**Background**
Survey, search and inspection teams fly small aircraft from the live picture of a nose camera, far beyond walking distance. They need a 7-inch FPV quadcopter that goes out on a long flight, can carry a first-aid pack or an instrument, and can be repaired in the field. We make components and want to sell both the aircraft and its spares, so common interfaces matter. We machine, press, mould and assemble electronics in house. Local suppliers cast, forge, extrude, coat and cut sheet, and stockists sell fasteners, bearings, magnets and radio parts.

**Goals**
- Carry 1.5 kg besides the battery.
- 22 N of standing thrust from any one rotor, which the frame must bear.
- 120 km/h in level flight and 20 minutes in the air, both without load.
- Control and video over 10 km of open country.
- Camera set by hand anywhere from level to 35° up.
- A broken arm changed with hand tools and no soldering.

**Constraints**
- 12,000 a year.
- At most 600 g without battery.
- Goes into a case of 450 × 450 × 220 mm inside, with antennas and propellers on.
- Battery, bought by the user: six lithium-ion cells, 21.6 V nominal, 25.2 V full, 8 Ah, 90 A, up to 900 g, flat base, XT60 plug.
- Electronics on the standard 30.5 mm square with M3 screws; motors on the standard 19 mm circle with four M3 screws.
- Standard 19 mm camera with M2 side screws.
- Control at 433 MHz; video at 5.8 GHz through a 145 mm antenna with an SMA plug.
- Outdoor use in dry weather, 0 to 40 °C.
- Parts and assembly no more than €160, without battery.

The designer's answer:

**What the rotors must lift**

Aircraft 0.5 kg, battery 0.9 kg and load 1.5 kg make 2.9 kg, or 28.4 N. Each rotor hovers at 7.1 N. The 22 N peak is for corrections at one corner, because the battery can't feed four at once: 4 × 0.33 N·m × 2,147 rad/s is 2.8 kW, against 21.6 V × 90 A = 1.9 kW. Thrust goes with power to the two-thirds, so four together reach at most 17 N each, 2.4 times the loaded weight. The top plate therefore sees 24 N at rest and about 58 N in a hard pull-up.

**Fitting four discs and an antenna into the case**

| Choice | Taken | Alternative, and why it loses |
|---|---|---|
| Motor spacing | 194 mm lengthwise, 223 mm across | A square of the same 296 mm diagonal leaves 2 mm between blade tip and nose; this leaves 6 mm |
| Discs | side by side, 16 mm apart at the closest | Overlapping discs save width that the case doesn't need, and cost disc area and flight time |
| Arms | four loose arms | A one-piece cross wastes sheet, and one broken arm scraps it |
| Video antenna | leans back 41° | Upright it reaches 231 mm, over the case's 220; laid flat, the aircraft is about 470 mm long |
| Frame sheet | phenolic laminate | Carbon sheet is about six times as stiff, but costs several times as much |

The cost aim decides the last row. Phenolic sheet also insulates and lets radio through. Its price is flexibility, which the check takes up.

**Arms that bend, and plates that hold them**

An arm is 5 mm thick and 11 mm wide. At its neck, 109 mm from the motor, 22 N gives 22 × 109 / (11 × 5²/6) = 52 MPa, about half of what such sheet usually bears in bending. With a modulus near 8 GPa the motor rises about 10 mm and leans inward 8°, which takes some 3 mm of the 6 mm at the nose. The plates at its root bend too and take more, so the gap left is to be worked out with change 1.

Each arm lies on the 2.5 mm deck, held by two M3 screws from below, with an under plate as a doubler beneath. Nothing on the arm is countersunk, so one shape serves all corners, turned over on one diagonal.

The top plate stands 25 mm above the deck. The M3 × 25 stack screws end 2.5 mm below it. Between the standoffs it spans 67 mm as a truss, to save mass: 58 × 67/8 = 486 N·mm on 11.6 mm³ is 42 MPa. A rubber pad keeps the battery from sliding. A 20 mm strap, which the user adds, has room under the plate between the stack nuts.

Held by that strap alone, the load would come loose with the battery if it slipped. Two more straps, 10 mm wide and to be packed in the box (change 2), therefore go round load, battery and top plate, one in front of the stack nuts and one behind. Under the plate they pass between stack screw and standoff, where 33.5 − 15.25 − 2.75 − 1.5 = 14 mm is free.

**Rotors: torque needed and torque given**

At 1,300 rpm per volt the motor gives 7.3 mN·m per ampere.

| | Needed | Given |
|---|---|---|
| Loaded hover, 7.1 N | 0.11 N·m | 0.15 N·m lasting, at 20 A |
| Peak, 22 N | 0.33 N·m | 0.33 N·m, at 45 A |
| Speed in flight | 22,000 rpm | 32,760 rpm unloaded at 25.2 V |

The propeller sits straight on the motor, since a reducer would only add mass and wear. The stator is 28 × 7 mm with twelve teeth, inside fourteen magnets with a 0.2 mm air gap. The steel ring behind the magnets is 1.4 mm thick to carry their flux.

Two 685 bearings are pressed into the base. The shaft slides in them, so one screw, reached from under the arm, releases the rotor; the arm's 8 mm hole passes its 7 mm washer. An O-ring between washer and lower bearing takes up the play, and it also carries the thrust.

At 4.5 inches of pitch and 22,000 rpm, the propeller would advance at 151 km/h without slip, which leaves room for 120.

**Camera and radio**

Two side plates clamp the camera with two M2 screws. It turns from 19° down, where the case meets the top plate, to 42° up, where its cover meets the deck. At 100 N a screw, friction holds 2 × 100 × 0.2 × 1.5 = 60 N·mm, against about 1 N·mm from the 10 g camera.

The control dipole, 338 mm long, lies across the tail in a soft TPU mount, away from the video antenna. Held only there, its halves would lie loose 3.6 mm under the turning motor rings, and an arm that bends upward would lift them. A tie through the window in each rear arm's tip therefore holds its half down, 127 mm from the middle and clear of the ring.

**Materials and processes at 12,000 a year**

| Piece | Material | Process |
|---|---|---|
| Deck, under plate, top plate, lips, arms, camera plates | phenolic laminate | routed; inside corners rounded for the cutter |
| Battery pad | EPDM rubber | die cut |
| Standoffs | aluminium 6061-T6 | turned, tapped |
| Motor base, bell | aluminium 7075-T6 | turned, then milled; fits cut in one chucking |
| Flux ring | mild steel S235 | turned from tube |
| Shaft | stainless steel 420 | headed, thread rolled, hardened, ground |
| Propellers | PA6-GF30 | injection moulded, bore drilled |
| Antenna brace | PA6 | injection moulded, screw holes drilled |
| Tail mount | TPU | injection moulded, two slides |
| Speed and flight controllers | FR4 | boards made and populated |

We buy the wound stators, magnets, bearings, camera, transmitter, receiver, antennas, plug, capacitor, grommets, ties, load straps and fasteners.

**Wiring**

Three phase leads run along the top of each arm under two ties. The battery leads rise through a rear window in the top plate, which also passes the XT60 plug. The capacitor and the receiver are tied to the rear arms. Both controllers float on silicone grommets.

The battery can give 90 A, but the XT60 is rated at 60 A. The speed controller therefore reports the pack's current over the throttle lines, and the flight controller lowers the common throttle to hold it to 60 A after a burst, whose length a heating test of the plug must set. Corrections at one corner stay free. Lasting thrust remains the motors' 22 × 0.15/0.33 = 10 N a rotor, under the 13 N or so that 60 A allows with all four pulling.

**Assembly and repair**

1. Fit the stack screws and the transmitter to the deck.
2. Add under plate, arms, short standoffs, lips and long standoffs.
3. Fit the tail mount with its dipole, then the finished motors.
4. Fit and solder the speed controller, then add flight controller, receiver and camera. Tie the dipole's halves to the rear arms.
5. Close with the top plate, then fit pad, brace, antenna and propellers.

To change an arm, cut its ties, which at the rear include the dipole's, and take out four motor screws, two arm screws and the nut on one of them. Then swing the root a few millimetres aside as the arm comes out, because a straight pull meets a transmitter spacer at the rear. The leads stay soldered.

**Check against the brief**

| Target | Verdict |
|---|---|
| 1.5 kg load | To be tested; by calculation, hover takes 0.11 of the lasting 0.15 N·m |
| 22 N at one rotor | Motor: not shown; its 0.33 N·m only equals the need, before iron and bearing losses. Torque and thrust are to be tested; a larger stator must make up any shortfall. Frame: missed by estimate; top and under plates are doubtful from about 19 N (change 1) |
| 120 km/h | To be tested |
| 20 minutes | To be tested; 173 Wh allows about 415 W on average with a fifth kept back, and the ideal hover power at 1.4 kg is 103 W |
| 10 km | To be tested |
| Camera, level to 35° | Met: 19° down to 42° up |
| Arm change | No soldering and hand tools only, by layout; the way out past the neighbours is tight and to be tested |
| 600 g | Met by estimate: about 500 g; doubling both plates in change 1 would add about 20 g |
| Case | Met: about 410 × 401 × 188 mm in 450 × 450 × 220 mm |
| Battery, boards, motors, camera and antenna interfaces | Connecting sizes and voltage met. The battery's length and width are to be asked of the buyer: the discs leave 2 × (111.5 − 88.8) = 45 mm between them at the narrowest, level with the motors, and the lead window starts 38 mm behind the middle. 90 A missed as a lasting current, because the XT60 is rated at 60 A, to which the flight controller holds it after a burst |
| Dry weather, 0 to 40 °C | To be tested; the speed controller relies on the rotors' wash to shed about 7 W in a loaded hover and 27 W at 90 A |
| €160 | Not costed, which must be done before release; the laminate, the shared arm and the bought radio parts serve it |
| 12,000 a year | Not shown; processes chosen for it, but machine and assembly hours are to be worked out |

Weak spots that stay open:
- The frame is flexible, so the flight controller's filters need tuning. If the proof load fails, the same outlines can be cut in carbon.
- Thrust squeezes the O-ring, so the rotor can lift by tenths of a millimetre. If a test at 22 N shows play, the ring must be harder.
- The dipole runs 0.4 mm above the rear arms and 3.6 mm below the turning motor rings. Each half is tied to its arm and rises with it, but its clearance in flight is still to be tested.
- The XT60 is rated at 60 A, so 90 A is for bursts only, and their length is still to be set by the heating test. The buyer has yet to say whether bursts are enough.
- There is no fuse or switch; pulling the plug isolates the aircraft. Whether a fuse is wanted is also to be asked.
- The load has no mount of its own. It rides on the battery, so a battery that slid right out would slacken the load's straps. Change 2 must prevent that.

Two changes are still to be made. The model below doesn't have them yet, and they hold up the release:
1. Thicken the top and under plates until the frame bears 22 N at one rotor. A thicker plate also draws more of the load from the deck, so the thickness is to be worked out for the frame as a whole; it adds some grams.
2. Add the two load straps to the parts, and a stop to the top plate that keeps the battery from sliding out.

design.py (build123d, millimetres) builds the pieces and their assembly, and ends with product, the parts list, where each made piece names the folder of its shop programs. Its other words: bodies: what moves as one, the first standing still; joins: how the copies of a body hold; joints: a tree, each at 0 in the pose drawn; holds_by: the pair that keeps a setting, or hand, or load; stops: copies that meet at the end of a range; cables: drawn only; order: each copy with the way it comes from, and how far; show: about six seconds of the product at work; in_place: wound, tied or threaded where it sits; carries: the load of its use; yearly: how many are made in a year; spec: the ratings, loads, sizes and flows of such a product; drives: what moves each axis; tools: tool points with their payload; balances: it walks, flies, swims or balances; tolerances: datums, sizes and fits that matter, by piece. Part 1 of 2:

FILE: design.py
"""7-inch long-range FPV quadcopter, as sold: without battery. +x points to the tail, -y is its left side."""
import functools
import math

from build123d import *


# ---- Frame ----
MOTOR_X, MOTOR_Y = 97, 111.5
ARM_ANGLE = 55  # from the fore-and-aft line
PLATE = 2.5
ARM_T, ARM_W = 5, 11
BODY_H = 25  # between deck and top plate
BUTTON_HEAD = 1.65  # it stands on the M3 button heads under its belly
M3, M3_CLEAR, M3_NUT, M2_CLEAR = 3, 3.2, 2.4, 2.2
Z_UNDER = BUTTON_HEAD
Z_DECK = Z_UNDER + PLATE
Z_ARM = Z_DECK + PLATE
Z_MOTOR = Z_ARM + ARM_T
Z_TOP = Z_ARM + BODY_H
Z_ROOF = Z_TOP + PLATE
NOSE_POST, ROOT_POST, TAIL_POST = (-67.5, 16), (33.5, 9.5), (83, 11.5)
ROOT_BOLT = (25.5, 18.5)
STACK = 30.5  # standard M3 square of stack and transmitter
STACK_SMALL = 20  # standard M2 square, spare
VTX_X = 60
POST_D, POST_WAIST, POST_END, POST_TAP = 5.5, 4.4, 6.5, 7
PAD_T = 1.5
CUT_R = 0.8  # least inside radius of the routed plates

# Outlines: corners (x, y, radius); of a symmetric one, the half at +y
ARM_PAD = [(-20, ARM_W / 2, 12), (-12.5, 8, 4), (-7, 11.8, 3), (0, 8.2, 4), (7, 11.8, 3), (11.5, 8.6, 2), (20, 6, 16), (27, 0.8, 0.8)]
ARM_WINDOW = [(13.5, 4.6, 1), (24, 0, 1), (13.5, -4.6, 1)]
ARM_ROOT = [(22.5, 24.5, 4), (21.3, 14.5, 3), (27, 11, 2), (27, 0.1, 1), (36, 0.1, 1), (39.5, 9, 4)]
ARM_NECK = -109  # where the root widens, along the arm from the motor
ARM_SHAFT_HOLE = 8
NOSE_EDGE = [(-80, 6.5, 1.2), (-83.5, 8.5, 1.2), (-82, 16, 8), (-72, 21, 10), (-64, 20.5, 4)]
WAIST_EDGE = [(-34, 19.5, 4), (-28, 24.5, 4), (-22, 23.5, 4), (-7, 14, 16), (7, 14, 16), (22, 23.5, 4), (28, 24.5, 4), (35, 19.5, 4)]
DECK_EDGE = [*NOSE_EDGE, (-60, 14.5, 4), (-43, 14.5, 6), *WAIST_EDGE, (48.5, 20, 4), (53, 12.5, 5), (66, 12.5, 5), (71, 20, 4), (80, 20, 4), (88, 13, 4), (88, 5, 2)]
DECK_WINDOWS = [[(-60, 0, 1.5), (-56, 5.5, 1.5), (-46, 5.5, 1.5), (-42, 0, 1.5)], [(-8, 0, 1.5), (-4, 6, 1.5), (4, 6, 1.5), (8, 0, 1.5)],
                [(48, 0, 1.5), (53, 5.5, 1.5), (67, 5.5, 1.5), (72, 0, 1.5)]]
UNDER_EDGE = [(-44, 13, 2), (-34, 15.5, 4), (-27, 22.8, 3), (-21.5, 21.3, 3), (-19.5, 10.5, 3), (19.5, 10.5, 3), (21.5, 21.3, 3), (27, 22.8, 3), (39, 11, 3), (39, 5, 2)]
NOSE_LIP_EDGE = [*NOSE_EDGE, (-61.5, 13, 2), (-71, 6, 4)]
TAIL_LIP_EDGE = [(79.2, 14.5, 2), (85, 15.8, 2), (88, 13, 2), (88, 5, 2)]
TOP_EDGE = [(-68, 3.8, 7), (-73, 9.5, 7), (-77.5, 9.7, 1), (-74, 18, 6), (-66.5, 21.7, 5), (-59, 14.5, 3), (-40, 14.5, 2), (-38, 15.5, 2), (-32, 15.5, 2), (-29.5, 13.2, 2)]
TRUSS_EDGE = [(-8, 13.2, 6), (-4, 14, 6), (4, 14, 6), (8, 13.2, 6), (27, 13.2, 3), (31, 16, 3), (39, 16, 3), (44, 12.5, 3), (66, 10, 3)]
TAIL_EDGE = [(74, 15, 3), (87.5, 15.3, 3), (87.5, 5, 2)]
TRUSS_X, TRUSS_Y, TRUSS_SPINE, TRUSS_BAR = 15.5, 9.9, 1.55, 1.9  # centre of each cross; inner edge of the rails; half widths of spine and cross bar
TRUSS_SLOPE, TRUSS_STRUT = 40, 3.1
NOSE_WINDOW = [(-66.5, 4, 0.8), (-60, 1.6, 1), (-54.5, 6, 0.8), (-57, 8.4, 1), (-66.5, 7, 0.8)]
CHEVRON = [(-45, 7, 0.8), (-43.3, 7, 0.8), (-40.5, 0, 2), (-43.3, -7, 0.8), (-45, -7, 0.8), (-44, 0, 6)]
GILL_X, GILL_Y, GILL_PITCH, GILL_SIZE, GILL_ANGLE = -52.7, 11.4, 5.8, (3.4, 1.7), 120
LEAD_WINDOW = [(38, 0, 1.5), (44, 6.2, 1.5), (61, 5, 1.5), (64.5, 0, 1.5)]
TAIL_HOLE_X, TAIL_HOLE, TAIL_TIE = 72, 6.5, (73, 9.5)
COUNTERSINK = 6.8  # ISO 10642 M3
PAD_FRONT, PAD_SCREW_HOLE = -30, COUNTERSINK + 0.4

# ---- Camera ----
CAMERA_W = 19  # standard micro camera, M2 side screws, M12 lens
PIVOT_X, PIVOT_Z, CAMERA_TILT = -75, 20, 10
CAMERA_BACK, CAMERA_COVER = 8, (13, 12.4)  # behind the pivot: the case; the tapered cover's end, and its width
TILT_RANGE = (-19, 42)  # until the case meets the top plate, and the cover the deck
CHEEK_Y = CAMERA_W / 2 + PLATE / 2
TOP_TABS, DECK_TABS, TAB_L, TAB_PLAY = (-66.5, -40.5), (-74, -50), 3, 0.15
CHEEK_FRONT = [(-81.5, Z_TOP, 6), (-88.5, 25, 8), (-88, 18.5, 1.5), (-81.5, 15, 1.2), (-84.5, 9.5, 1.5), (-82, Z_ARM, 0)]
CHEEK_BACK = [(-44.5, Z_ARM, 0), (-43, 13.5, 2), (-37, 17, 2), (-37, Z_TOP, 0)]
CHEEK_WINDOW = [(-64, 27.5, 2), (-64, 11, 2), (-54, 11, 2), (-43, 21, 2), (-43, 27.5, 2)]
LENS_D, LENS_TIP, CAP_D, CAP_L, CAP_WALL, CAP_GRIP = 15, 19, 17.5, 7, 1, 0.4
LENS_THREAD, LENS_SEAT, LENS_FOOT = 12, 6.5, 2  # standard M12 x 0.5 lens mount

# ---- Motor 2807, 1300 rpm a volt; heights from the top of the arm ----
FOOT_CIRCLE, FOOT_R, FOOT_T, FOOT_HOLLOW = 19, 3, 3, 7.5  # standard foot: four M3 on a 19 mm circle
BEARING_ID, BEARING_OD, BEARING_W, BEARING_RING = 5, 11, 5, 6.9  # 685ZZ
BEARING_Z, BEARING_SEAT = (2.5, 10), BEARING_OD - 0.01
TUBE_D, TUBE_STEP_D, TUBE_SHOULDER_D = 13, 14.5, 9.6
TUBE_TOP = BEARING_Z[1] + BEARING_W
STATOR_D, STATOR_H, STATOR_Z, TEETH, TOOTH_W, YOKE_D, SHOE = 28, 7, 7, 12, 2, 16.4, 0.9
COIL_END, COIL_W = 1.5, (4.1, 6.2)
MAGNETS, MAGNET_ARC, AIR_GAP, GLUE = 14, 21, 0.2, 0.04
RING_OD, RING_ID, RING_Z, RING_H, RING_EDGE = 34, 31.2, 5.5, 10.5, 0.2  # the wall carries the magnets' flux below the iron's knee
RIM_Z = RING_Z + RING_H
SPIGOT_H, SPIGOT_ID, RIM_EDGE, RIM_TOP, RIM_TOP_D = 1.8, 29, 0.6, 18, 31
SPOKES, SPOKE_W, WINDOW_R, WINDOW_CORNER = 9, 1.7, (7, 14), 1.05
SEAT_D, SEAT_Z, SPOKE_TOP = 12, 20.5, 19.5
COLLAR_D, COLLAR_H, SHAFT_SEAT, SHAFT_PRESS, JOURNAL_PLAY = 6.8, 1.3, 5.5, 0.03, 0.005  # the shaft slides in both bearings, and the O-ring preloads them
SHAFT_END, SHAFT_TOP, SHAFT_THREAD, SHAFT_TAP = 1.7, 35.5, 9.5, 7
HUB_Z = TUBE_TOP + COLLAR_H
WASHER_T, LEAD_IN = 0.5, 0.3

# ---- Propeller 7 x 4.5, three blades ----
PROP_HUB_D, PROP_HUB_H, PROP_BORE, PROP_NUT_H, BLADES = 13, 7, 5.1, 7.1, 3
BLADE = [  # radius, leading edge, trailing edge, pitch angle, thickness, height of the chord on the blade's axis
    (4, 3.2, -3, 25, 3.8, 3.3), (12, 5.9, -5.1, 25, 2.9, 2.8), (22, 9.7, -7.4, 22.5, 2.3, 2.3), (34, 11.2, -7.7, 20, 1.9, 2.1),
    (46, 10.8, -7, 18, 1.7, 2), (58, 9.6, -6.1, 16.5, 1.5, 1.9), (70, 7.9, -5, 14.5, 1.3, 1.7), (82, 5.6, -3.9, 12.5, 1.1, 1.5)]
BLADE_TIP = [(84.5, 4.5, -3.7, 12, 1, 1.5), (86.5, 2.5, -3.5, 12, 0.9, 1.5), (87.9, -0.2, -3.4, 12, 0.7, 1.5), (88.8, -2.8, -3.3, 12, 0.4, 1.5)]  # raked back to a point
AEROFOIL = [(0.02, 0.42), (0.1, 0.82), (0.3, 1), (0.55, 0.94), (0.8, 0.63), (1, 0)]  # shares of the chord, from the nose, and of the thickness
CAMBER, TRAILING_EDGE = 0.04, 0.3  # a share of the chord; the edge's thickness
ROTORS = {"front left": (-1, -1, 1, -6), "front right": (-1, 1, -1, 4), "rear right": (1, 1, 1, -2), "rear left": (1, -1, -1, -2)}  # side in x, y; 1 anticlockwise; blade angle

# ---- Stack and transmitter ----
BOARD_T, BOARD_HOLE = 1.6, 4
GROMMET_D, GROMMET_FOOT, GROMMET_HEAD = 6.4, 3.3, 2
GROMMET_H = GROMMET_FOOT + BOARD_T + GROMMET_HEAD
Z_STACK = Z_ARM + M3_NUT
Z_ESC = Z_STACK + GROMMET_FOOT
Z_FC = Z_ESC + GROMMET_H
ESC_SIZE, ESC_TAB, FC_SIZE = (41, 44), (4, 19), (39, 39)
PHASE_PADS_X, PHASE_PAD_Y, BATTERY_PAD = (2, 6, 10), 19.9, (21.5, 3.4)
LINK_Y, CAMERA_SOCKET_Y, VTX_SOCKET_Y, RECEIVER_SOCKET_Y, SOCKET_Z = (0, 2.2), -7.6, 6.5, -6.5, 1.5  # JST SH sockets, 1 mm pitch
VTX_SIZE, VTX_LIFT, VTX_BOARD, VTX_EAR, VTX_H, VTX_FIN_H, VTX_FINS, VTX_NOTCH = 36, 5, 1.2, 3, 9, 3.5, 15, 7.5

# ---- Tail ----
LEAN = 41  # brace and video antenna, from upright
BRACE_X, BRACE_L, BRACE_W, BRACE_LEG, BRACE_HEAD = 88, 49, 21, (6.5, 3.3), (10.5, 3)
BRACE_FOOT_X, BRACE_FOOT_W, BRACE_FOOT_T = 79, 31.5, 3.5
BRACE_HOLE, BRACE_SINK, BRACE_ROOT = 3.4, (6.2, 1.5), 1.2
DRAFT = 1  # degrees, on brace and tail mount
SMA_D, SMA_HOLE, SMA_HEX, SMA_NUT_T = 6.35, 6.5, 8, 2  # standard SMA, 1/4-36
ANTENNA_L, STEM_D, RADOME = 145, 3.5, (16.5, 14)
SLEEVE_D, SLEEVE_BORE, SLEEVE_H, FORK_H = (9.6, 8.9), (POST_D + 0.6, POST_D + 0.1), 24.8, 11  # diameters at the foot and at the top
WEB_X, WEB_T, EYE_D = 87, 2.5, 4.3
DIPOLE_X, DIPOLE_Z, DIPOLE_SPAN, DIPOLE_WIRE, DIPOLE_TIP, DIPOLE_BOSS = 111, 12.8, 338, 1.5, (3, 15), (4, 22)
FORK = [(85, 8, 0), (90, 9, 4), (98, 13.5, 10), (115, 13.5, 1), (115, 17.5, 1), (97, 17.8, 14), (84, 15.5, 0)]
FORK_POCKET, FORK_POCKET_H = [(88.3, 10.4, 0.8), (95, 13.6, 0.7), (95, 15.4, 0.7), (88.3, 14.3, 0.8)], 8.5  # cores out each prong's root from below
BAR_W, CABLE_ARCH, FEED_NOTCH = 3.5, (8, 7), 2
BAR_X, BAR_H = DIPOLE_X - DIPOLE_BOSS[0] / 2 - BAR_W / 2, DIPOLE_Z + DIPOLE_BOSS[0] / 2 - Z_ARM
TAIL_TIE_Y = 7
WHIP_TIE_Y, WHIP_RAIL = 127, (1.35, 2.35)  # clear of the motor ring; how far the rail of the arm's tip reaches before and behind the dipole there
PLUG_AT, PLUG_SIZE, PLUG_KEY, PLUG_PINS = (111, 0, 76.2), (8.4, 16, 23), 2.6, 7.2  # standard XT60
PLUG_COVER, COVER_STEP = 11, 0.3  # its snap-on cover: length, and how far it lies inside the body all round

# ---- On the arms; places along an arm from its motor ----
PHASE_D, LEAD_D = 2, 4.3
ARM_TIES, CARGO_TIE, CAPACITOR_AT, RECEIVER_AT = (-44, -83), -98, -102, -100
CAPACITOR, RECEIVER = (10, 20), (26, 12, 4.5)
TIE_BIG, TIE_SMALL = (3.6, 1.1, 6.2, 4.6), (2.5, 1, 4.6, 3.6)  # strap width and thickness, head width and height

UP = (Align.CENTER, Align.CENTER, Align.MIN)


def outline(corners):
    """A face through the corners (x, y, radius), each rounded by its radius."""
    points, rounds = [Vector(x, y) for x, y, _ in corners], []
    for k, (at, corner) in enumerate(zip(points, corners)):
        back, on = (points[k - 1] - at), (points[(k + 1) % len(points)] - at)
        half = math.radians(back.get_angle(on)) / 2
        rounds.append([at, back.normalized(), on.normalized(), half, corner[2] / math.tan(half) if half < 1.55 else 0])
    for a, b in zip(rounds, rounds[1:] + rounds[:1]):  # two rounds share a short side
        if (share := (a[4] + b[4]) / ((a[0] - b[0]).length - 0.05)) > 1:
            a[4], b[4] = a[4] / share, b[4] / share
    edges = []
    for (at, back, on, half, cut), after in zip(rounds, rounds[1:] + rounds[:1]):
        if cut:
            middle = at + (back + on).normalized() * cut * (1 - math.sin(half)) / math.cos(half)
            edges.append(Edge.make_three_point_arc(at + back * cut, middle, at + on * cut))
        edges.append(Edge.make_line(at + on * cut, after[0] + after[1] * after[4]))
    face = Face(Wire(edges))
    return face if face.normal_at().Z > 0 else -face


def other_side(corners):
    return [(x, -y, r) for x, y, r in reversed(corners)]


def both_sides(half):
    return [*half, *other_side([c for c in half if c[1]])]


def pair(x, y):
    return [(x, y), (x, -y)]


def four(x, y, centre=0):
    return [*pair(centre - x, y), *pair(centre + x, y)]


def on_arm(x, y):
    """A point of the frame's rear right quarter in the arm's own coordinates."""
    p = Vector(x - MOTOR_X, y - MOTOR_Y).rotate(Axis.Z, -ARM_ANGLE)
    return p.X, p.Y


def turned(profile):
    """Revolves the corners (radius, height) about z, into the part being built."""
    with BuildSketch(Plane.XZ) as section:
        Polygon(*profile, align=None)
    revolve(section.sketch, Axis.Z)


def truss_windows():
    """The windows at +y between the rails, the spine and the struts of the two crosses."""
    slope = math.tan(math.radians(TRUSS_SLOPE))
    strut = TRUSS_STRUT / 2 / math.sin(math.radians(TRUSS_SLOPE))
    low, high = TRUSS_SPINE / slope, TRUSS_Y / slope
    windows = {}
    for end, way in (("front", -1), ("rear", 1)):
        windows[end, "rail"] = [(way * TRUSS_X, strut * slope, CUT_R), (way * (TRUSS_X - high + strut), TRUSS_Y, CUT_R), (way * (TRUSS_X + high - strut), TRUSS_Y, CUT_R)]
        windows[end, "inner"] = [(way * TRUSS_BAR, TRUSS_SPINE, CUT_R), (way * (TRUSS_X - low - strut), TRUSS_SPINE, CUT_R), (way * TRUSS_BAR, (TRUSS_X - strut - TRUSS_BAR) * slope, CUT_R)]
        foot, peak = TRUSS_X + low + strut, TRUSS_X + high + strut
        windows[end, "outer"] = [(way * foot, TRUSS_SPINE, CUT_R), (way * (peak + 5.5), TRUSS_SPINE, CUT_R), (way * (peak - 2.8), TRUSS_Y - 2.8 * slope, CUT_R)]
    return windows


def tab_slots(places):
    with BuildSketch(mode=Mode.PRIVATE) as slots:
        with Locations(*[p for x in places for p in pair(x, CHEEK_Y)]):
            RectangleRounded(TAB_L + 2 * CUT_R, PLATE + TAB_PLAY, CUT_R)
    return slots.sketch


STACK_HOLES, VTX_HOLES = four(STACK / 2, STACK / 2), four(STACK / 2, STACK / 2, VTX_X)
LONG_POSTS, SHORT_POSTS, ROOT_BOLTS = pair(*NOSE_POST) + pair(*TAIL_POST), four(*ROOT_POST), four(*ROOT_BOLT)
SUNK_SCREWS = pair(*NOSE_POST) + SHORT_POSTS
FEET = [tuple(Vector(FOOT_CIRCLE / 2, 0).rotate(Axis.Z, a))[:2] for a in (45, 135, 225, 315)]


# ---- Frame ----
def make_arm():
    with BuildPart() as arm:
        with BuildSketch():
            root = [(*on_arm(x, y), r) for x, y, r in ARM_ROOT]
            add(outline([*both_sides(ARM_PAD), (ARM_NECK - 1, -ARM_W / 2, 8), *root[::-1], (ARM_NECK, ARM_W / 2, 2)]))
            add(outline(ARM_WINDOW), mode=Mode.SUBTRACT)
            Circle(ARM_SHAFT_HOLE / 2, mode=Mode.SUBTRACT)
            with Locations(*FEET, on_arm(*ROOT_POST), on_arm(*ROOT_BOLT)):
                Circle(M3_CLEAR / 2, mode=Mode.SUBTRACT)
        extrude(amount=ARM_T)
    return arm.part


def make_deck():
    with BuildPart() as deck:
        with BuildSketch():
            add(outline(both_sides(DECK_EDGE)))
            add([outline(both_sides(window)) for window in DECK_WINDOWS], mode=Mode.SUBTRACT)
            add(tab_slots(DECK_TABS), mode=Mode.SUBTRACT)
            with Locations(*LONG_POSTS, *SHORT_POSTS, *ROOT_BOLTS, *STACK_HOLES, *VTX_HOLES):
                Circle(M3_CLEAR / 2, mode=Mode.SUBTRACT)
            with GridLocations(STACK_SMALL, STACK_SMALL, 2, 2):
                Circle(M2_CLEAR / 2, mode=Mode.SUBTRACT)
        extrude(amount=PLATE)
    return deck.part


def make_under_plate():
    with BuildPart() as plate:
        with BuildSketch():
            add(outline(both_sides(UNDER_EDGE)))
            add(outline(both_sides(DECK_WINDOWS[1])), mode=Mode.SUBTRACT)
            with Locations(*SHORT_POSTS, *ROOT_BOLTS):
                Circle(M3_CLEAR / 2, mode=Mode.SUBTRACT)
        extrude(amount=PLATE)
    return plate.part


def lip(edge, post):
    with BuildPart() as plate:
        with BuildSketch():
            add(outline(both_sides(edge)))
            with Locations(*pair(*post)):
                Circle(M3_CLEAR / 2, mode=Mode.SUBTRACT)
        extrude(amount=PLATE)
    return plate.part


def make_nose_lip():
    return lip(NOSE_LIP_EDGE, NOSE_POST)


def make_tail_lip():
    return lip(TAIL_LIP_EDGE, TAIL_POST)


def make_top_plate():
    with BuildPart() as plate:
        with BuildSketch():
            add(outline(both_sides(TOP_EDGE + TRUSS_EDGE + TAIL_EDGE)))
            for window in (*truss_windows().values(), NOSE_WINDOW):
                add([outline(window), outline(other_side(window))], mode=Mode.SUBTRACT)
            add([outline(CHEVRON), outline(both_sides(LEAD_WINDOW))], mode=Mode.SUBTRACT)
            add(tab_slots(TOP_TABS), mode=Mode.SUBTRACT)
            for side in (1, -1):
                with Locations((GILL_X, side * GILL_Y)), GridLocations(GILL_PITCH, 0, 3, 1):
                    SlotOverall(*GILL_SIZE, rotation=side * GILL_ANGLE, mode=Mode.SUBTRACT)
            with Locations(*LONG_POSTS, *SHORT_POSTS):
                Circle(M3_CLEAR / 2, mode=Mode.SUBTRACT)
            with Locations(*pair(*TAIL_TIE)):
                Circle(M2_CLEAR / 2, mode=Mode.SUBTRACT)
            with Locations((TAIL_HOLE_X, 0)):
                Circle(TAIL_HOLE / 2, mode=Mode.SUBTRACT)
        extrude(amount=PLATE)
        with Locations(*[(*p, PLATE) for p in SUNK_SCREWS]):
            CounterSinkHole(M3_CLEAR / 2, COUNTERSINK / 2, counter_sink_angle=90)
    return plate.part


def make_battery_pad():
    """The non-slip pad repeats the top plate's truss, and leaves its screws free."""
    windows = truss_windows()
    crotch = windows.pop(("front", "outer"))[0][0] + TRUSS_SPINE / math.tan(math.radians(TRUSS_SLOPE))
    horn = (PAD_FRONT, (crotch - PAD_FRONT) * math.tan(math.radians(TRUSS_SLOPE)), CUT_R)
    edge = [(crotch, 0, CUT_R), horn, (PAD_FRONT, TRUSS_EDGE[0][1], CUT_R), *TRUSS_EDGE[:-1], (*TRUSS_EDGE[-1][:2], 1), (TRUSS_EDGE[-1][0] + 2, 4, 1)]
    with BuildPart() as pad:
        with BuildSketch():
            add(outline(both_sides(edge)))
            for window in windows.values():
                add([outline(window), outline(other_side(window))], mode=Mode.SUBTRACT)
            add(outline(both_sides(LEAD_WINDOW)), mode=Mode.SUBTRACT)
            with Locations(*pair(*ROOT_POST)):
                Circle(PAD_SCREW_HOLE / 2, mode=Mode.SUBTRACT)
        extrude(amount=PAD_T)
    return pad.part


def make_camera_plate():
    """Drawn flat: its x and y are the frame's x and z."""
    with BuildPart() as plate:
        with BuildSketch():
            add(outline(CHEEK_FRONT + CHEEK_BACK))
            for places, edge, way in ((TOP_TABS, Z_TOP, 1), (DECK_TABS, Z_ARM, -1)):
                with Locations(*[(x, edge + way * (PLATE - 0.2) / 2) for x in places]):
                    Rectangle(TAB_L, PLATE - 0.2)
                    with Locations(*[(side * (TAB_L / 2 + CUT_R), -way * (PLATE - 0.2) / 2) for side in (1, -1)]):
                        Circle(CUT_R, mode=Mode.SUBTRACT)  # cutter relief at the tab's root
            add(outline(CHEEK_WINDOW), mode=Mode.SUBTRACT)
            with Locations((PIVOT_X, PIVOT_Z)):
                Circle(M2_CLEAR / 2, mode=Mode.SUBTRACT)
        extrude(amount=PLATE)
    return plate.part


def standoff_profile(length):
    r, waist = POST_D / 2, POST_WAIST / 2
    half = [(r - LEAD_IN, 0), (r, LEAD_IN), (r, POST_END), (waist, POST_END + 1.5)]
    return half + [(x, length - z) for x, z in reversed(half)]


def standoff(length):
    with BuildPart() as post:
        turned([(0, 0), *standoff_profile(length), (0, length)])
        for z, way in ((0, 1), (length, -1)):
            with Locations(Plane((0, 0, z), z_dir=(0, 0, way))):
                Cylinder(M3 / 2, POST_TAP, align=UP, mode=Mode.SUBTRACT)
                Cylinder(1.25, POST_TAP + 1.5, align=UP, mode=Mode.SUBTRACT)  # tap drill
    return post.part


def make_long_standoff():
    return standoff(BODY_H)


def make_short_standoff():
    return standoff(BODY_H - ARM_T)


# ---- Motor ----
def foot_corners():
    """Four feet round their screws, with a hollow between each two."""
    tip, hollow = FOOT_CIRCLE / 2 + FOOT_R, Vector(FOOT_HOLLOW, 0).rotate(Axis.Z, 45)
    quarter = [(Vector(tip, -FOOT_R + 0.4), FOOT_R - 0.5), (Vector(tip, FOOT_R - 0.4), FOOT_R - 0.5), (hollow, 4)]
    return [(*tuple(p.rotate(Axis.Z, a))[:2], r) for a in (45, 135, 225, 315) for p, r in quarter]


def make_motor_base():
    bore, shoulder = BEARING_SEAT / 2, TUBE_SHOULDER_D / 2
    with BuildPart() as base:
        with BuildSketch():
            add(outline(foot_corners()))
        extrude(amount=FOOT_T)
        turned([(0, FOOT_T), (TUBE_STEP_D / 2, FOOT_T), (TUBE_STEP_D / 2, STATOR_Z), (TUBE_D / 2 - GLUE / 2, STATOR_Z), (TUBE_D / 2 - GLUE / 2, TUBE_TOP - LEAD_IN),
                (TUBE_D / 2 - LEAD_IN, TUBE_TOP), (0, TUBE_TOP)])
        with BuildSketch(Plane.XZ):  # two bearing seats with a shoulder between them
            Polygon((0, 0), (bore + LEAD_IN, 0), (bore, LEAD_IN), (bore, BEARING_Z[0] + BEARING_W), (shoulder, BEARING_Z[0] + BEARING_W), (shoulder, BEARING_Z[1]),
                    (bore, BEARING_Z[1]), (bore, TUBE_TOP - LEAD_IN), (bore + LEAD_IN, TUBE_TOP), (0, TUBE_TOP), align=None)
        revolve(axis=Axis.Z, mode=Mode.SUBTRACT)
        with Locations(*FEET):
            Cylinder(M3 / 2, FOOT_T, align=UP, mode=Mode.SUBTRACT)
    return base.part


BELL_TOP = [(SHAFT_SEAT / 2, SEAT_Z), (SEAT_D / 2, SEAT_Z), (SEAT_D / 2, SPOKE_TOP), (WINDOW_R[1], RIM_TOP), (RIM_TOP_D / 2, RIM_TOP), (RING_OD / 2, RIM_Z + RIM_EDGE)]
BELL_UNDER = [(RING_OD / 2, RIM_Z), (RING_ID / 2 - GLUE / 2, RIM_Z), (RING_ID / 2 - GLUE / 2, RIM_Z - SPIGOT_H + LEAD_IN), (RING_ID / 2 - LEAD_IN, RIM_Z - SPIGOT_H),
              (SPIGOT_ID / 2, RIM_Z - SPIGOT_H), (SPIGOT_ID / 2, HUB_Z), (SHAFT_SEAT / 2 + LEAD_IN, HUB_Z), (SHAFT_SEAT / 2, HUB_Z + LEAD_IN)]


def bell_windows():
    with BuildSketch(mode=Mode.PRIVATE) as windows:
        Circle(WINDOW_R[1])
        Circle(WINDOW_R[0], mode=Mode.SUBTRACT)
        with PolarLocations(RING_OD / 4, SPOKES):
            Rectangle(RING_OD / 2, SPOKE_W, mode=Mode.SUBTRACT)
        fillet(windows.vertices(), WINDOW_CORNER)
    return windows.sketch


def make_bell():
    with BuildPart() as bell:
        turned(BELL_TOP + BELL_UNDER)
        extrude(bell_windows(), amount=SEAT_Z, mode=Mode.SUBTRACT)
    return bell.part


def make_flux_ring():
    with BuildPart() as ring:
        with Locations((0, 0, RING_Z)):
            Cylinder(RING_OD / 2, RING_H, align=UP)
            Cylinder(RING_ID / 2, RING_H, align=UP, mode=Mode.SUBTRACT)
        chamfer(ring.edges().filter_by(GeomType.CIRCLE), RING_EDGE)
    return ring.part


SHAFT_R, JOURNAL_R, PRESS_R = BEARING_ID / 2, (BEARING_ID - JOURNAL_PLAY) / 2, (SHAFT_SEAT + SHAFT_PRESS) / 2
SHAFT_LOWER = [(JOURNAL_R - LEAD_IN, SHAFT_END), (JOURNAL_R, SHAFT_END + LEAD_IN), (JOURNAL_R, TUBE_TOP), (COLLAR_D / 2, TUBE_TOP)]
SHAFT_UPPER = [(COLLAR_D / 2, HUB_Z), (PRESS_R, HUB_Z), (PRESS_R, SEAT_Z - 0.8), (SHAFT_R, SEAT_Z - 0.3), (SHAFT_R, SHAFT_TOP - 0.5), (SHAFT_R - 0.5, SHAFT_TOP)]


def make_motor_shaft():
    with BuildPart() as shaft:
        turned([(0, SHAFT_END), *SHAFT_LOWER, *SHAFT_UPPER, (0, SHAFT_TOP)])
        with Locations((0, 0, SHAFT_END)):
            Cylinder(M3 / 2, SHAFT_TAP, align=UP, mode=Mode.SUBTRACT)
            Cylinder(1.25, SHAFT_TAP + 1.5, align=UP, mode=Mode.SUBTRACT)  # tap drill
    return shaft.part


@functools.cache
def make_stator_core():
    with BuildPart() as core:
        with BuildSketch(Plane.XY.offset(STATOR_Z)):
            Circle(STATOR_D / 2)
            Circle(STATOR_D / 2 - SHOE, mode=Mode.SUBTRACT)
            with PolarLocations(STATOR_D / 2, TEETH, 180 / TEETH):
                Rectangle(4 * SHOE, 1.6, mode=Mode.SUBTRACT)  # slot openings
            with PolarLocations(STATOR_D / 4, TEETH):
                Rectangle(STATOR_D / 2 - SHOE, TOOTH_W)
            Circle(YOKE_D / 2)
            Circle(TUBE_D / 2, mode=Mode.SUBTRACT)
        extrude(amount=STATOR_H)
    return core.part


def make_stator_winding():
    """One coil round each tooth, and the crossovers that link them under the yoke."""
    inner, outer = YOKE_D / 2 + 0.1, STATOR_D / 2 - SHOE - 0.5
    with BuildPart(mode=Mode.PRIVATE) as coil:
        for radius, width in zip((inner, outer), COIL_W):
            with BuildSketch(Plane.YZ.offset(radius)), Locations((0, STATOR_Z + STATOR_H / 2)):
                RectangleRounded(width, STATOR_H + 2 * COIL_END, COIL_END + 0.3)
        loft()
        with Locations((0, 0, STATOR_Z)):
            Box(STATOR_D, TOOTH_W, STATOR_H, align=UP, mode=Mode.SUBTRACT)
    with BuildPart() as winding:
        with PolarLocations(0, TEETH):
            add(coil.part)
        with BuildSketch(Plane.XY.offset(STATOR_Z - COIL_END - 0.3)):
            Circle(inner + 1.2)
            Circle(inner - 0.4, mode=Mode.SUBTRACT)
        extrude(amount=1.2)
    return winding.part


def make_magnet():
    with BuildPart() as magnet:
        with BuildSketch(Plane.XZ):
            with Locations((STATOR_D / 2 + AIR_GAP, STATOR_Z)):
                Rectangle((RING_ID - GLUE - STATOR_D) / 2 - AIR_GAP, STATOR_H, align=Align.MIN)
        revolve(axis=Axis.Z, revolution_arc=MAGNET_ARC)
    return magnet.part


def ring(bore, outside, height):
    with BuildPart() as part:
        Cylinder(outside / 2, height, align=UP)
        Hole(bore / 2)
    return part.part


def make_bearing_inner_ring():
    return ring(BEARING_ID, BEARING_RING, BEARING_W)


def make_bearing_outer_ring():
    """With its balls and shields, which lie 0.2 under the faces."""
    with BuildPart() as outer:
        a, b, c = BEARING_RING / 2 + 0.05, TUBE_SHOULDER_D / 2 - 0.2, BEARING_OD / 2
        half = [(a, 0.2), (b, 0.2), (b, 0), (c - LEAD_IN, 0), (c, LEAD_IN)]
        turned(half + [(r, BEARING_W - z) for r, z in reversed(half)])
    return outer.part


def make_o_ring():
    with BuildPart() as o_ring:
        Torus(BEARING_ID / 2 + 0.5, 0.5)
    return o_ring.part


# ---- Propeller ----
def mean_line(row, share):
    """y and z of a blade's cambered middle, at that share of the chord from the nose."""
    _, lead, trail, pitch, _, height = row
    y = lead + (trail - lead) * share
    return y, height + y * math.tan(math.radians(pitch)) + 4 * CAMBER * (lead - trail) * max(share * (1 - share), 0)


def blade_section(row, hand):
    """A cambered aerofoil: from the thin trailing edge over the back, round the nose, and along the hollow face."""
    radius, thick = row[0], row[4]
    skin = [(share, (thick * full + TRAILING_EDGE * share * (1 - full)) / 2) for share, full in AEROFOIL]
    skin = [*skin[::-1], (0, 0), *[(share, -half) for share, half in skin]]
    points = [Vector(radius, hand * y, z + half) for share, half in skin for y, z in [mean_line(row, share)]]
    steps = [math.copysign(math.sqrt(share), -half) for share, half in skin]
    return Wire([Edge.make_spline(points, parameters=steps), Edge.make_line(points[-1], points[0])])


@functools.cache
def propeller(hand):
    """The hub is solid: each blade pulls 500 N on it at full speed."""
    blade, tip = (Solid.make_loft([blade_section(row, hand) for row in rows]) for rows in (BLADE, BLADE[-1:] + BLADE_TIP))
    hub, bore, draft = PROP_HUB_D / 2, PROP_BORE / 2, 0.06
    with BuildPart() as prop:
        turned([(bore + LEAD_IN, 0), (hub - draft, 0), (hub, PROP_HUB_H / 2), (hub - draft, PROP_HUB_H), (bore, PROP_HUB_H), (bore, LEAD_IN)])
        with PolarLocations(0, BLADES):
            add(blade.fuse(tip))
    return prop.part


def make_propeller_ccw():
    return propeller(1)


def make_propeller_cw():
    return propeller(-1)


# ---- Boards ----
def make_speed_controller():
    with BuildPart() as board:
        with BuildSketch():
            x, y, (tab, wide) = ESC_SIZE[0] / 2, ESC_SIZE[1] / 2, ESC_TAB
            add(outline(both_sides([(-x, y, 4), (x, y, 4), (x, wide / 2, 1), (x + tab, wide / 2, 2)])))
            with Locations(*STACK_HOLES):
                Circle(BOARD_HOLE / 2, mode=Mode.SUBTRACT)
        extrude(amount=BOARD_T)
    return board.part


def make_flight_controller():
    with BuildPart() as board:
        with BuildSketch():
            RectangleRounded(*FC_SIZE, 4)
            with Locations(*STACK_HOLES):
                Circle(BOARD_HOLE / 2, mode=Mode.SUBTRACT)
        extrude(amount=BOARD_T)
    return board.part


def make_grommet():
    with BuildPart() as grommet:
        r, neck, top = GROMMET_D / 2, BOARD_HOLE / 2, GROMMET_FOOT + BOARD_T
        turned([(M3 / 2, 0), (r - 0.4, 0), (r, 0.4), (r, GROMMET_FOOT), (neck, GROMMET_FOOT), (neck, top), (r, top), (r, GROMMET_H - 0.4), (r - 0.4, GROMMET_H), (M3 / 2, GROMMET_H)])
    return grommet.part


def make_transmitter_board():
    with BuildPart() as board:
        with BuildSketch():
            RectangleRounded(VTX_SIZE, VTX_SIZE, 2.75)
            with Locations(*STACK_HOLES):
                Circle(M3_CLEAR / 2, mode=Mode.SUBTRACT)
        extrude(amount=VTX_BOARD)
        Box(24, 22, 2.5, align=(Align.CENTER, Align.CENTER, Align.MAX))  # shield can
        with Locations((-15, 0, 0)):
            Box(4.5, 8, 3, align=(Align.CENTER, Align.CENTER, Align.MAX))  # socket for power and video
        with Locations((15, 0, 0)):
            Box(5, 4, 3.5, align=(Align.CENTER, Align.CENTER, Align.MAX))  # MMCX socket
    return board.part


def make_transmitter_heat_sink():
    pitch = (VTX_SIZE - 1.2) / VTX_FINS
    with BuildPart() as sink:
        with BuildSketch(Plane.XY.offset(VTX_BOARD)):
            RectangleRounded(VTX_SIZE, VTX_SIZE, 2.75)
        extrude(amount=VTX_H - VTX_BOARD)
        with BuildSketch(Plane.XY.offset(VTX_H)):
            with GridLocations(0, pitch, 1, VTX_FINS):
                Rectangle(VTX_SIZE, pitch - 1.2)
        extrude(amount=-VTX_FIN_H, mode=Mode.SUBTRACT)
        with BuildSketch(Plane.XY.offset(VTX_EAR)):
            with GridLocations(VTX_SIZE, VTX_SIZE, 2, 2):
                RectangleRounded(2 * VTX_NOTCH, 2 * VTX_NOTCH + 1.6, 3.5)
        extrude(amount=VTX_H, mode=Mode.SUBTRACT)
        with Locations(*STACK_HOLES):
            Hole(M3_CLEAR / 2)
    return sink.part


def make_receiver():
    with BuildPart() as receiver:
        Box(*RECEIVER, align=UP)
        fillet(receiver.edges(), 1.5)
    return receiver.part


def make_capacitor():
    with BuildPart() as can:
        r, length = CAPACITOR[0] / 2, CAPACITOR[1]
        turned([(0, 0), (r - 0.5, 0), (r, 0.5), (r, 1.8), (r - 0.4, 2.5), (r, 3.2), (r, length - 0.5), (r - 0.5, length), (r - 1.3, length), (r - 1.3, length - 0.2), (0, length - 0.2)])
    return can.part


def plug_section(inset):
    """The two cut corners key the plug."""
    x, y, cut = PLUG_SIZE[0] / 2 - inset, PLUG_SIZE[1] / 2 - inset, PLUG_KEY - inset * math.tan(math.pi / 8)
    return outline([(x, -y, 0.5), (x, y - cut, 0.5), (x - cut, y, 0.5), (cut - x, y, 0.5), (-x, y - cut, 0.5), (-x, -y, 0.5)])


def make_battery_plug():
    """XT60 with pins, along z from the back of its cover."""
    thick, _, length = PLUG_SIZE
    with BuildPart() as plug:
        extrude(plug_section(COVER_STEP), amount=PLUG_COVER)
        extrude(Pos(0, 0, PLUG_COVER) * plug_section(0), amount=length - PLUG_COVER)
        extrude(Pos(0, 0, length) * plug_section(0.8), amount=-8, mode=Mode.SUBTRACT)
        with Locations(*[(0, side * PLUG_PINS / 2, length - 8) for side in (1, -1)]):
            Cylinder(1.75, 7, align=UP)
        for side in (1, -1):
            with Locations((side * thick / 2, -PLUG_KEY / 2, PLUG_COVER + 1.8)):
                Box(0.8, 10, 3.6, mode=Mode.SUBTRACT)  # the body's finger grip, with its ribs
                with GridLocations(0, 1.7, 1, 5):
                    Box(0.4, 0.7, 3.6, align=(Align.MAX if side > 0 else Align.MIN, Align.CENTER, Align.CENTER))
            with Locations((side * (thick / 2 - COVER_STEP), -PLUG_KEY / 2, 0)):
                with Locations((0, 0, PLUG_COVER - 2.5)):
                    Box(2, 4.5, 1.2, mode=Mode.SUBTRACT)  # window of the cover's catch
                with Locations((0, 0, 2.5), (0, 0, 4.5), (0, 0, 6.5)):
                    Box(0.4, 7, 0.6, mode=Mode.SUBTRACT)  # grip grooves
    return plug.part


# ---- Camera; it looks along its own z, and y is the pivot ----
def make_camera():
    with BuildPart() as camera:
        for z, size, corner in ((-CAMERA_COVER[0], CAMERA_COVER[1], 2), (-CAMERA_BACK, CAMERA_W, 2), (3, CAMERA_W, 2), (LENS_SEAT, 14.5, 5)):
            with BuildSketch(Plane.XY.offset(z)):
                RectangleRounded(size, size, corner)
        loft(ruled=True)
        with Locations((0, 0, -CAMERA_COVER[0])):
            Box(3, 7, 2)  # socket
        with Locations((0, 0, LENS_FOOT - 0.7)):
            Cylinder(LENS_THREAD / 2, LENS_SEAT, align=UP, mode=Mode.SUBTRACT)
        for side in (1, -1):
            with Locations(Plane((0, side * CAMERA_W / 2, 0), z_dir=(0, -side, 0))):
                Cylinder(1, 4, align=UP, mode=Mode.SUBTRACT)
    return camera.part


def make_lens():
    with BuildPart() as lens:
        r = LENS_D / 2
        barrel = LENS_THREAD / 2
        turned([(0, LENS_FOOT), (barrel, LENS_FOOT), (barrel, LENS_SEAT), (r - 0.3, LENS_SEAT), (r - 0.3, 8.5), (barrel, 8.5), (barrel, 10.5),
                (r, 12), (r, LENS_TIP - 0.5), (r - 0.5, LENS_TIP), (5, LENS_TIP), (4, LENS_TIP - 1), (0, LENS_TIP - 0.3)])
    return lens.part


def make_lens_cap():
    with BuildPart() as cap:
        Cylinder(CAP_D / 2, CAP_L, align=UP)
        fillet(cap.edges().filter_by(GeomType.CIRCLE).sort_by(Axis.Z)[-1], 0.6)
        Cylinder((LENS_D - CAP_GRIP) / 2, CAP_L - CAP_WALL, align=UP, mode=Mode.SUBTRACT)
    return cap.part


# ---- Tail ----
MAST = Location((BRACE_X, 0, Z_ROOF), (0, LEAN, 0))  # z runs up the brace and the antenna


ROOF = MAST.inverse() * Pos(0, 0, Z_ROOF)  # the top plate's face, as the brace sees it


def brace_moulding():
    """z runs up its legs. It tapers forward from its flat back, where the mould parts."""
    back, (boss, head), (sink, sunk) = BRACE_LEG[0] / 2, BRACE_HEAD, BRACE_SINK
    with BuildPart() as brace:
        with BuildSketch(Plane.YZ.offset(back)), Locations((0, BRACE_L)):
            Rectangle(BRACE_W, BRACE_L + BRACE_W, align=(Align.CENTER, Align.MAX))
            with Locations((0, -head)):
                RectangleRounded(BRACE_W - 2 * BRACE_LEG[1], 2 * BRACE_L, BRACE_ROOT, align=(Align.CENTER, Align.MAX), mode=Mode.SUBTRACT)
        extrude(amount=-BRACE_LEG[0], taper=DRAFT)
        split(bisect_by=Plane(ROOF).offset(1))
        with BuildSketch(Plane(ROOF)), Locations((BRACE_FOOT_X, 0)):
            RectangleRounded(BRACE_FOOT_W, BRACE_FOOT_W, 1, align=(Align.MIN, Align.CENTER))
        extrude(amount=BRACE_FOOT_T, taper=DRAFT)
        fillet([edge for wire in brace.faces().filter_by(Plane(ROOF)).sort_by(ROOF.z_axis)[-1].inner_wires() for edge in wire.edges()], BRACE_ROOT)
        with BuildSketch(Plane(ROOF).offset(BRACE_FOOT_T - sunk)), Locations(*pair(TAIL_POST[0] + sink / 2, TAIL_POST[1])):
            SlotOverall(2 * sink, sink, align=(Align.MAX, Align.CENTER))  # the screw heads' recesses open forward, for the mould
        extrude(amount=sunk, taper=-2 * DRAFT, mode=Mode.SUBTRACT)
        split(bisect_by=Plane.YZ.offset(back), keep=Keep.BOTTOM)
        with Locations((0, 0, BRACE_L - head)):
            Cylinder(boss / 2, head, align=UP)
            Cylinder(SMA_HOLE / 2, head, align=UP, mode=Mode.SUBTRACT)
    return brace.part


def make_antenna_brace():
    with BuildPart() as brace:
        add(brace_moulding())
        with Locations(*[ROOF * Pos(*p) for p in pair(*TAIL_POST)]):
            Hole(BRACE_HOLE / 2, BRACE_FOOT_T)
    return brace.part


def tail_hollows():
    """What the mould's core forms from below: the sleeves' bores, the cable arch and the prongs' pockets."""
    deck = Plane.XY.offset(Z_ARM)
    with BuildPart() as hollows:
        with Locations(*[(*p, Z_ARM) for p in pair(*TAIL_POST)]):
            Cone(SLEEVE_BORE[0] / 2, SLEEVE_BORE[1] / 2, SLEEVE_H, align=UP)
        with BuildSketch(deck), Locations((WEB_X, 0)):
            Rectangle(2 * WEB_T, CABLE_ARCH[0])
        extrude(amount=CABLE_ARCH[1], taper=3 * DRAFT)
        for pocket in (FORK_POCKET, other_side(FORK_POCKET)):
            extrude(deck * outline(pocket), amount=FORK_POCKET_H, taper=DRAFT)
    return hollows.part


def make_tail_mount():
    """Built in place, on the deck: two sleeves on the rear standoffs, and a fork that carries the dipole. It tapers upward."""
    deck = Plane.XY.offset(Z_ARM)
    with BuildPart() as mount:
        for prong in (FORK, other_side(FORK)):
            extrude(deck * outline(prong), amount=FORK_H, taper=DRAFT)
        for x, thick, wide, high in ((WEB_X, WEB_T, 2 * TAIL_POST[1] - 4, FORK_H), (BAR_X, BAR_W, 2 * FORK[3][1] + 2, BAR_H)):
            with BuildSketch(deck), Locations((x, 0)):
                Rectangle(thick, wide)
            extrude(amount=high, taper=DRAFT)
        with Locations(*[(*p, Z_ARM) for p in pair(*TAIL_POST)]):
            Cone(SLEEVE_D[0] / 2, SLEEVE_D[1] / 2, SLEEVE_H, align=UP)
        add(tail_hollows(), mode=Mode.SUBTRACT)
        for side in (1, -1):
            with Locations(Plane((DIPOLE_X, side * FORK[3][1], DIPOLE_Z), z_dir=(0, side, 0))):
                Cylinder(EYE_D / 2, FORK[4][1] - FORK[3][1] + 1, align=UP, mode=Mode.SUBTRACT)
        with BuildSketch(Plane.XY.offset(DIPOLE_Z - FEED_NOTCH / 2)), Locations((BAR_X, 0)):
            Rectangle(2 * BAR_W, FEED_NOTCH)
        extrude(amount=BAR_H, taper=-DRAFT, mode=Mode.SUBTRACT)  # open on top: the lead drops in with its plug on
    return mount.part


def make_dipole():
    with BuildPart() as dipole:
        end, wire, (tip, tip_l), (boss, boss_l) = DIPOLE_SPAN / 2, DIPOLE_WIRE / 2, DIPOLE_TIP, DIPOLE_BOSS
        half = [(boss / 2, boss_l / 2), (wire, boss_l / 2 + 2), (wire, end - tip_l), (tip / 2, end - tip_l + 2), (tip / 2, end - 0.8), (tip / 2 - 0.8, end), (0, end)]
        turned([(r, -z) for r, z in reversed(half)] + half)
    return dipole.part


def hexagon(flats, z, height):
    with BuildSketch(Plane.XY.offset(z)) as section:
        RegularPolygon(flats / 2, 6, major_radius=False)
    extrude(section.sketch, amount=height)


def make_sma_socket():
    """Bulkhead socket of the antenna lead; its shoulder is z = 0."""
    with BuildPart() as socket:
        turned([(0, -14), (1.3, -14), (1.6, -7), (2.3, -7), (2.3, 0), (SMA_D / 2, 0), (SMA_D / 2, 10.5), (0, 10.5)])
        hexagon(SMA_HEX, -2, 2)
    return socket.part


def make_sma_nut():
    with BuildPart() as nut:
        hexagon(SMA_HEX, 0, SMA_NUT_T)
        Hole(SMA_D / 2)
    return nut.part


def make_antenna_plug():
    with BuildPart() as plug:
        hexagon(SMA_HEX, 0, 6)
        turned([(0, 6), (3.8, 6), (3.8, 8.5), (2.7, 8.5), (2.7, 12), (0, 12)])
        Cylinder(SMA_D / 2, 4.5, align=UP, mode=Mode.SUBTRACT)
    return plug.part


def make_antenna_stem():
    with BuildPart() as stem:
        top = ANTENNA_L - RADOME[1] - 3
        turned([(0, 12), (2.6, 12), (2.6, 27), (STEM_D / 2, 31), (STEM_D / 2, top), (0, top)])
    return stem.part


def make_antenna_cap():
    with BuildPart() as cap:
        r, low = RADOME[0] / 2, ANTENNA_L - RADOME[1]
        turned([(0, low - 3), (3, low - 3), (3.4, low), (r, low), (r, ANTENNA_L), (0, ANTENNA_L)])
        fillet([e for e in cap.edges().filter_by(GeomType.CIRCLE) if e.radius > r - 0.1], 1.2)
    return cap.part


# ---- Ties and fasteners ----
def tie(bundle, size, head_at):
    """A cable tie drawn round the corners (y, z, radius) of a bundle that runs along x; its head stands at +y."""
    width, thick, head_w, head_h = size
    with BuildPart() as part:
        with BuildSketch(Plane.YZ):
            add(outline(bundle))
            offset(amount=thick)
            with Locations((head_at[0] + head_h / 2 + thick / 2, head_at[1])):
                Rectangle(head_h - thick, width)
            add(outline(bundle), mode=Mode.SUBTRACT)
        extrude(amount=width / 2, both=True)
        with Locations((0, head_at[0] + head_h / 2 + thick / 2, head_at[1])):
            Box(head_w, head_h, head_w)
            fillet([e for e in part.edges().filter_by(Axis.Y) if abs(e.center().X) > head_w / 2 - 0.01], 1)
        with Locations((0, head_at[0] + head_h + thick / 2, head_at[1])):
            Box(width + 0.4, 2, 2 * thick, mode=Mode.SUBTRACT)  # mouth of the ratchet, the tail cut short
    return part.part


def round_arm(*cargo):
    half = [(ARM_W / 2, 0, 0), (ARM_W / 2, ARM_T, 0), *cargo]
    return half + [(-y, z, r) for y, z, r in reversed(half)]


def make_arm_tie():
    return tie(round_arm((1.5 * PHASE_D + 0.3, ARM_T + PHASE_D + 0.2, 1)), TIE_BIG, (ARM_W / 2, ARM_T / 2))


def make_capacitor_tie():
    return tie(round_arm((CAPACITOR[0] / 2 - 0.3, ARM_T + PHASE_D + 0.2 + CAPACITOR[0], CAPACITOR[0] / 2 - 0.05)), TIE_SMALL, (ARM_W / 2, ARM_T / 2))


def make_receiver_tie():
    low = ARM_T + PHASE_D + 0.2
    return tie(round_arm((RECEIVER[1] / 2, low + 1, 0), (RECEIVER[1] / 2, low + RECEIVER[2], 1.5)), TIE_SMALL, (ARM_W / 2, ARM_T / 2 - 0.5))


def make_dipole_tie():
    """Round the tail mount's cross bar and the dipole's boss; its y is the frame's z from the deck."""
    boss, axis = DIPOLE_BOSS[0] / 2, DIPOLE_Z - Z_ARM
    bundle = [(0, -BAR_W / 2, 0), (BAR_H, -BAR_W / 2, 0), (BAR_H, BAR_W / 2 + 2 * boss, boss), (axis - boss * boss / axis, BAR_W / 2 + 2 * boss, boss), (0, BAR_W / 2, 0)]
    return tie(bundle, TIE_BIG, (BAR_H, 0))


def make_whip_tie():
    """Through the window in a rear arm's tip, round the rail behind it and the dipole; its y is the frame's x from the dipole."""
    wire, axis, (before, behind) = DIPOLE_WIRE / 2, DIPOLE_Z - Z_ARM, WHIP_RAIL
    bundle = [(behind, 0, 0), (behind, ARM_T, 0), (wire, axis + wire, 0.5), (-wire, axis + wire, 0.5), (-before, ARM_T, 0), (-before, 0, 0)]
    return tie(bundle, TIE_SMALL, (behind, ARM_T / 2))


def socket_screw(d, length, head):
    """head: its outline (radius, height) from the rim to the top; then the key's size and depth."""
    *rim, (key, depth) = head
    with BuildPart() as screw:
        turned([(0, -length), (d / 2 - 0.12 * d, -length), (d / 2, 0.12 * d - length), (d / 2, 0), *rim, (0, rim[-1][1])])
        with BuildSketch(Plane.XY.offset(rim[-1][1])):
            RegularPolygon(key / 2, 6, major_radius=False)
        extrude(amount=-depth, mode=Mode.SUBTRACT)
    return screw.part

def make_button_screw(length):  # ISO 7380 M3
    return socket_screw(M3, length, [(2.85, 0), (2.85, 0.25), (2.6, 0.7), (2, 1.3), (1.25, BUTTON_HEAD), (2, 1.1)])


def make_top_screw():  # ISO 10642 M3x8
    with BuildPart() as screw:
        turned([(0, -8), (1.2, -8), (M3 / 2, -7.7), (M3 / 2, -1.86), (3.36, 0), (0, 0)])
        with BuildSketch():
            RegularPolygon(1, 6, major_radius=False)
        extrude(amount=-1.2, mode=Mode.SUBTRACT)
    return screw.part


def make_motor_screw():  # ISO 4762 M3x8
    return socket_screw(M3, 8, [(2.75, 0), (2.75, 2.7), (2.5, 3), (2.5, 1.6)])


def make_camera_screw():  # ISO 4762 M2x6
    return socket_screw(2, 6, [(1.9, 0), (1.9, 1.8), (1.75, 2), (1.5, 1.1)])


def make_nut():  # ISO 4032 M3
    with BuildPart() as nut:
        hexagon(5.5, 0, M3_NUT)
        Hole(M3 / 2)
    return nut.part


def make_lock_nut():  # ISO 10511 M3
    with BuildPart() as nut:
        hexagon(5.5, 0, M3_NUT)
        turned([(0, M3_NUT), (2.6, M3_NUT), (2.6, 3.5), (2.2, 4), (0, 4)])
        Hole(M3 / 2)
    return nut.part


def make_propeller_nut():  # DIN 6926 M5, flanged, with a nylon insert
    with BuildPart() as nut:
        turned([(0, 0), (5.9, 0), (5.9, 1), (3.9, 1.9), (3.9, PROP_NUT_H - 0.6), (3.3, PROP_NUT_H), (0, PROP_NUT_H)])
        hexagon(8, 1, 3.8)
        Hole(SHAFT_R)
    return nut.part


# ---- Places ----
def at_motor(name, z=0, turn=0):
    """On top of the arm at that motor, x outward along the arm."""
    sx, sy = ROTORS[name][:2]
    return Location((sx * MOTOR_X, sy * MOTOR_Y, Z_MOTOR + z), (0, 0, heading(name) + turn))


def heading(name):
    sx, sy = ROTORS[name][:2]
    return math.degrees(math.atan2(sy * math.sin(math.radians(ARM_ANGLE)), sx * math.cos(math.radians(ARM_ANGLE))))


def at_rotor(name, z=0, turn=0):
    return at_motor(name, z, ROTORS[name][3] + turn - heading(name))


def at_arm(name):
    """One arm serves all four corners: on one diagonal it is turned over."""
    sx, sy = ROTORS[name][:2]
    return at_motor(name, -ARM_T) if sx == sy else at_motor(name) * Rot(180, 0, 0)


def at_tie(name, along, inward=1):
    sx, sy = ROTORS[name][:2]
    return at_motor(name, -ARM_T) * Location((along, 0, 0), (0, 0, 0 if sx * sy * inward > 0 else 180))


def at_pivot(side):
    return Location((PIVOT_X, side * (CAMERA_W / 2 + PLATE), PIVOT_Z), (-90 * side, 0, 0))


def from_below(x, y, z):
    return Location((x, y, z), (180, 0, 0))


CAMERA = Location((PIVOT_X, 0, PIVOT_Z), (0, CAMERA_TILT - 90, 0))
SMA = MAST * Pos(0, 0, BRACE_L - BRACE_HEAD[1])
ANTENNA = MAST * Pos(0, 0, BRACE_L + SMA_NUT_T + 1)
PLUG = Location(PLUG_AT, (0, LEAN, 0))
CAPACITOR_PLACE = at_motor("rear right") * Location((CAPACITOR_AT - CAPACITOR[1] / 2, 0, PHASE_D + 0.2 + CAPACITOR[0] / 2), (0, 90, 0))
RECEIVER_PLACE = at_motor("rear left") * Pos(RECEIVER_AT, 0, PHASE_D + 0.2)

if __name__ == "__main__":
    arm, long_post, short_post, cheek = make_arm(), make_long_standoff(), make_short_standoff(), make_camera_plate()
    base, core, winding, bell, flux_ring, magnet, shaft = make_motor_base(), make_stator_core(), make_stator_winding(), make_bell(), make_flux_ring(), make_magnet(), make_motor_shaft()
    inner_ring, outer_ring, o_ring, washer = make_bearing_inner_ring(), make_bearing_outer_ring(), make_o_ring(), ring(M3_CLEAR, 7, WASHER_T)
    screw = {length: make_button_screw(length) for length in (6, 10, 16, 25)}
    top_screw = make_top_screw()
    motor_screw, camera_screw, nut, lock_nut, prop_nut = make_motor_screw(), make_camera_screw(), make_nut(), make_lock_nut(), make_propeller_nut()
    grommet, spacer, arm_tie, dipole_tie, whip_tie = make_grommet(), ring(M3_CLEAR, 6, VTX_LIFT), make_arm_tie(), make_dipole_tie(), make_whip_tie()
    assembly = Compound(children=[
        Location((0, 0, Z_DECK)) * make_deck(),  # Deck-1
        Location((0, 0, Z_UNDER)) * make_under_plate(),  # Under plate-1
        Location((0, 0, Z_UNDER)) * make_nose_lip(),  # Nose lip-1
        Location((0, 0, Z_UNDER)) * make_tail_lip(),  # Tail lip-1
        Location((0, 0, Z_TOP)) * make_top_plate(),  # Top plate-1
        Location((0, 0, Z_ROOF)) * make_battery_pad(),  # Battery pad-1
        *[at_arm(name) * arm for name in ROTORS],  # Arm
        *[Location((0, y + PLATE / 2, 0), (90, 0, 0)) * cheek for y in (CHEEK_Y, -CHEEK_Y)],  # Camera plate
        *[Location((*p, Z_ARM)) * long_post for p in LONG_POSTS],  # Long standoff
        *[Location((*p, Z_MOTOR)) * short_post for p in SHORT_POSTS],  # Short standoff
        *[from_below(*p, Z_UNDER) * screw[16] for p in SHORT_POSTS + ROOT_BOLTS],  # Arm screw, thread lock
        *[Location((x, y, Z_MOTOR), (0, 0, math.copysign(42, x * y))) * lock_nut for x, y in ROOT_BOLTS],  # Arm nut
        *[from_below(*p, Z_UNDER) * screw[10] for p in LONG_POSTS],  # Lip screw, thread lock
        *[Location((*p, Z_ROOF - (COUNTERSINK - 6.72) / 2)) * top_screw for p in SUNK_SCREWS],  # Top screw, thread lock
        *[Location((*p, Z_ROOF + BRACE_FOOT_T - BRACE_SINK[1])) * screw[10] for p in pair(*TAIL_POST)],  # Brace screw, thread lock
        *[at_motor(name) * base for name in ROTORS],  # Motor base
        *[at_motor(name) * core for name in ROTORS],  # Stator core
        *[at_motor(name) * winding for name in ROTORS],  # Stator winding
        *[at_motor(name, z) * outer_ring for name in ROTORS for z in BEARING_Z],  # Bearing outer ring
        *[at_motor(name, z) * inner_ring for name in ROTORS for z in BEARING_Z],  # Bearing inner ring
        *[at_motor(name) * from_below(*p, -ARM_T) * motor_screw for name in ROTORS for p in FEET],  # Motor screw, thread lock
        *[at_rotor(name, turn=15) * bell for name in ROTORS],  # Rotor bell
        *[at_rotor(name) * flux_ring for name in ROTORS],  # Rotor flux ring
        *[at_rotor(name, turn=k * 360 / MAGNETS) * magnet for name in ROTORS for k in range(MAGNETS)],  # Rotor magnet
        *[at_rotor(name) * shaft for name in ROTORS],  # Motor shaft
        *[at_rotor(name, (SHAFT_END + BEARING_Z[0]) / 2) * o_ring for name in ROTORS],  # Shaft O-ring
        *[at_rotor(name, SHAFT_END - WASHER_T) * washer for name in ROTORS],  # Shaft washer
        *[at_rotor(name) * from_below(0, 0, SHAFT_END - WASHER_T) * screw[6] for name in ROTORS],  # Shaft screw, thread lock
        *[at_rotor(name, SEAT_Z) * make_propeller_ccw() for name in ROTORS if ROTORS[name][2] > 0],  # Propeller CCW
        *[at_rotor(name, SEAT_Z) * make_propeller_cw() for name in ROTORS if ROTORS[name][2] < 0],  # Propeller CW
        *[at_rotor(name, SEAT_Z + PROP_HUB_H) * prop_nut for name in ROTORS],  # Propeller nut
        *[from_below(*p, Z_DECK) * screw[25] for p in STACK_HOLES],  # Stack screw, thread lock
        *[Location((*p, Z_ARM)) * nut for p in STACK_HOLES],  # Stack base nut
        *[Location((*p, Z_STACK + k * GROMMET_H)) * grommet for k in range(2) for p in STACK_HOLES],  # Grommet
        Location((0, 0, Z_ESC)) * make_speed_controller(),  # Speed controller-1
        Location((0, 0, Z_FC)) * make_flight_controller(),  # Flight controller-1
        *[Location((*p, Z_STACK + 2 * GROMMET_H)) * lock_nut for p in STACK_HOLES],  # Stack nut
        *[from_below(*p, Z_DECK) * screw[16] for p in VTX_HOLES],  # Transmitter screw
        *[Location((*p, Z_ARM)) * spacer for p in VTX_HOLES],  # Transmitter spacer
        Location((VTX_X, 0, Z_ARM + VTX_LIFT)) * make_transmitter_board(),  # Video transmitter-1
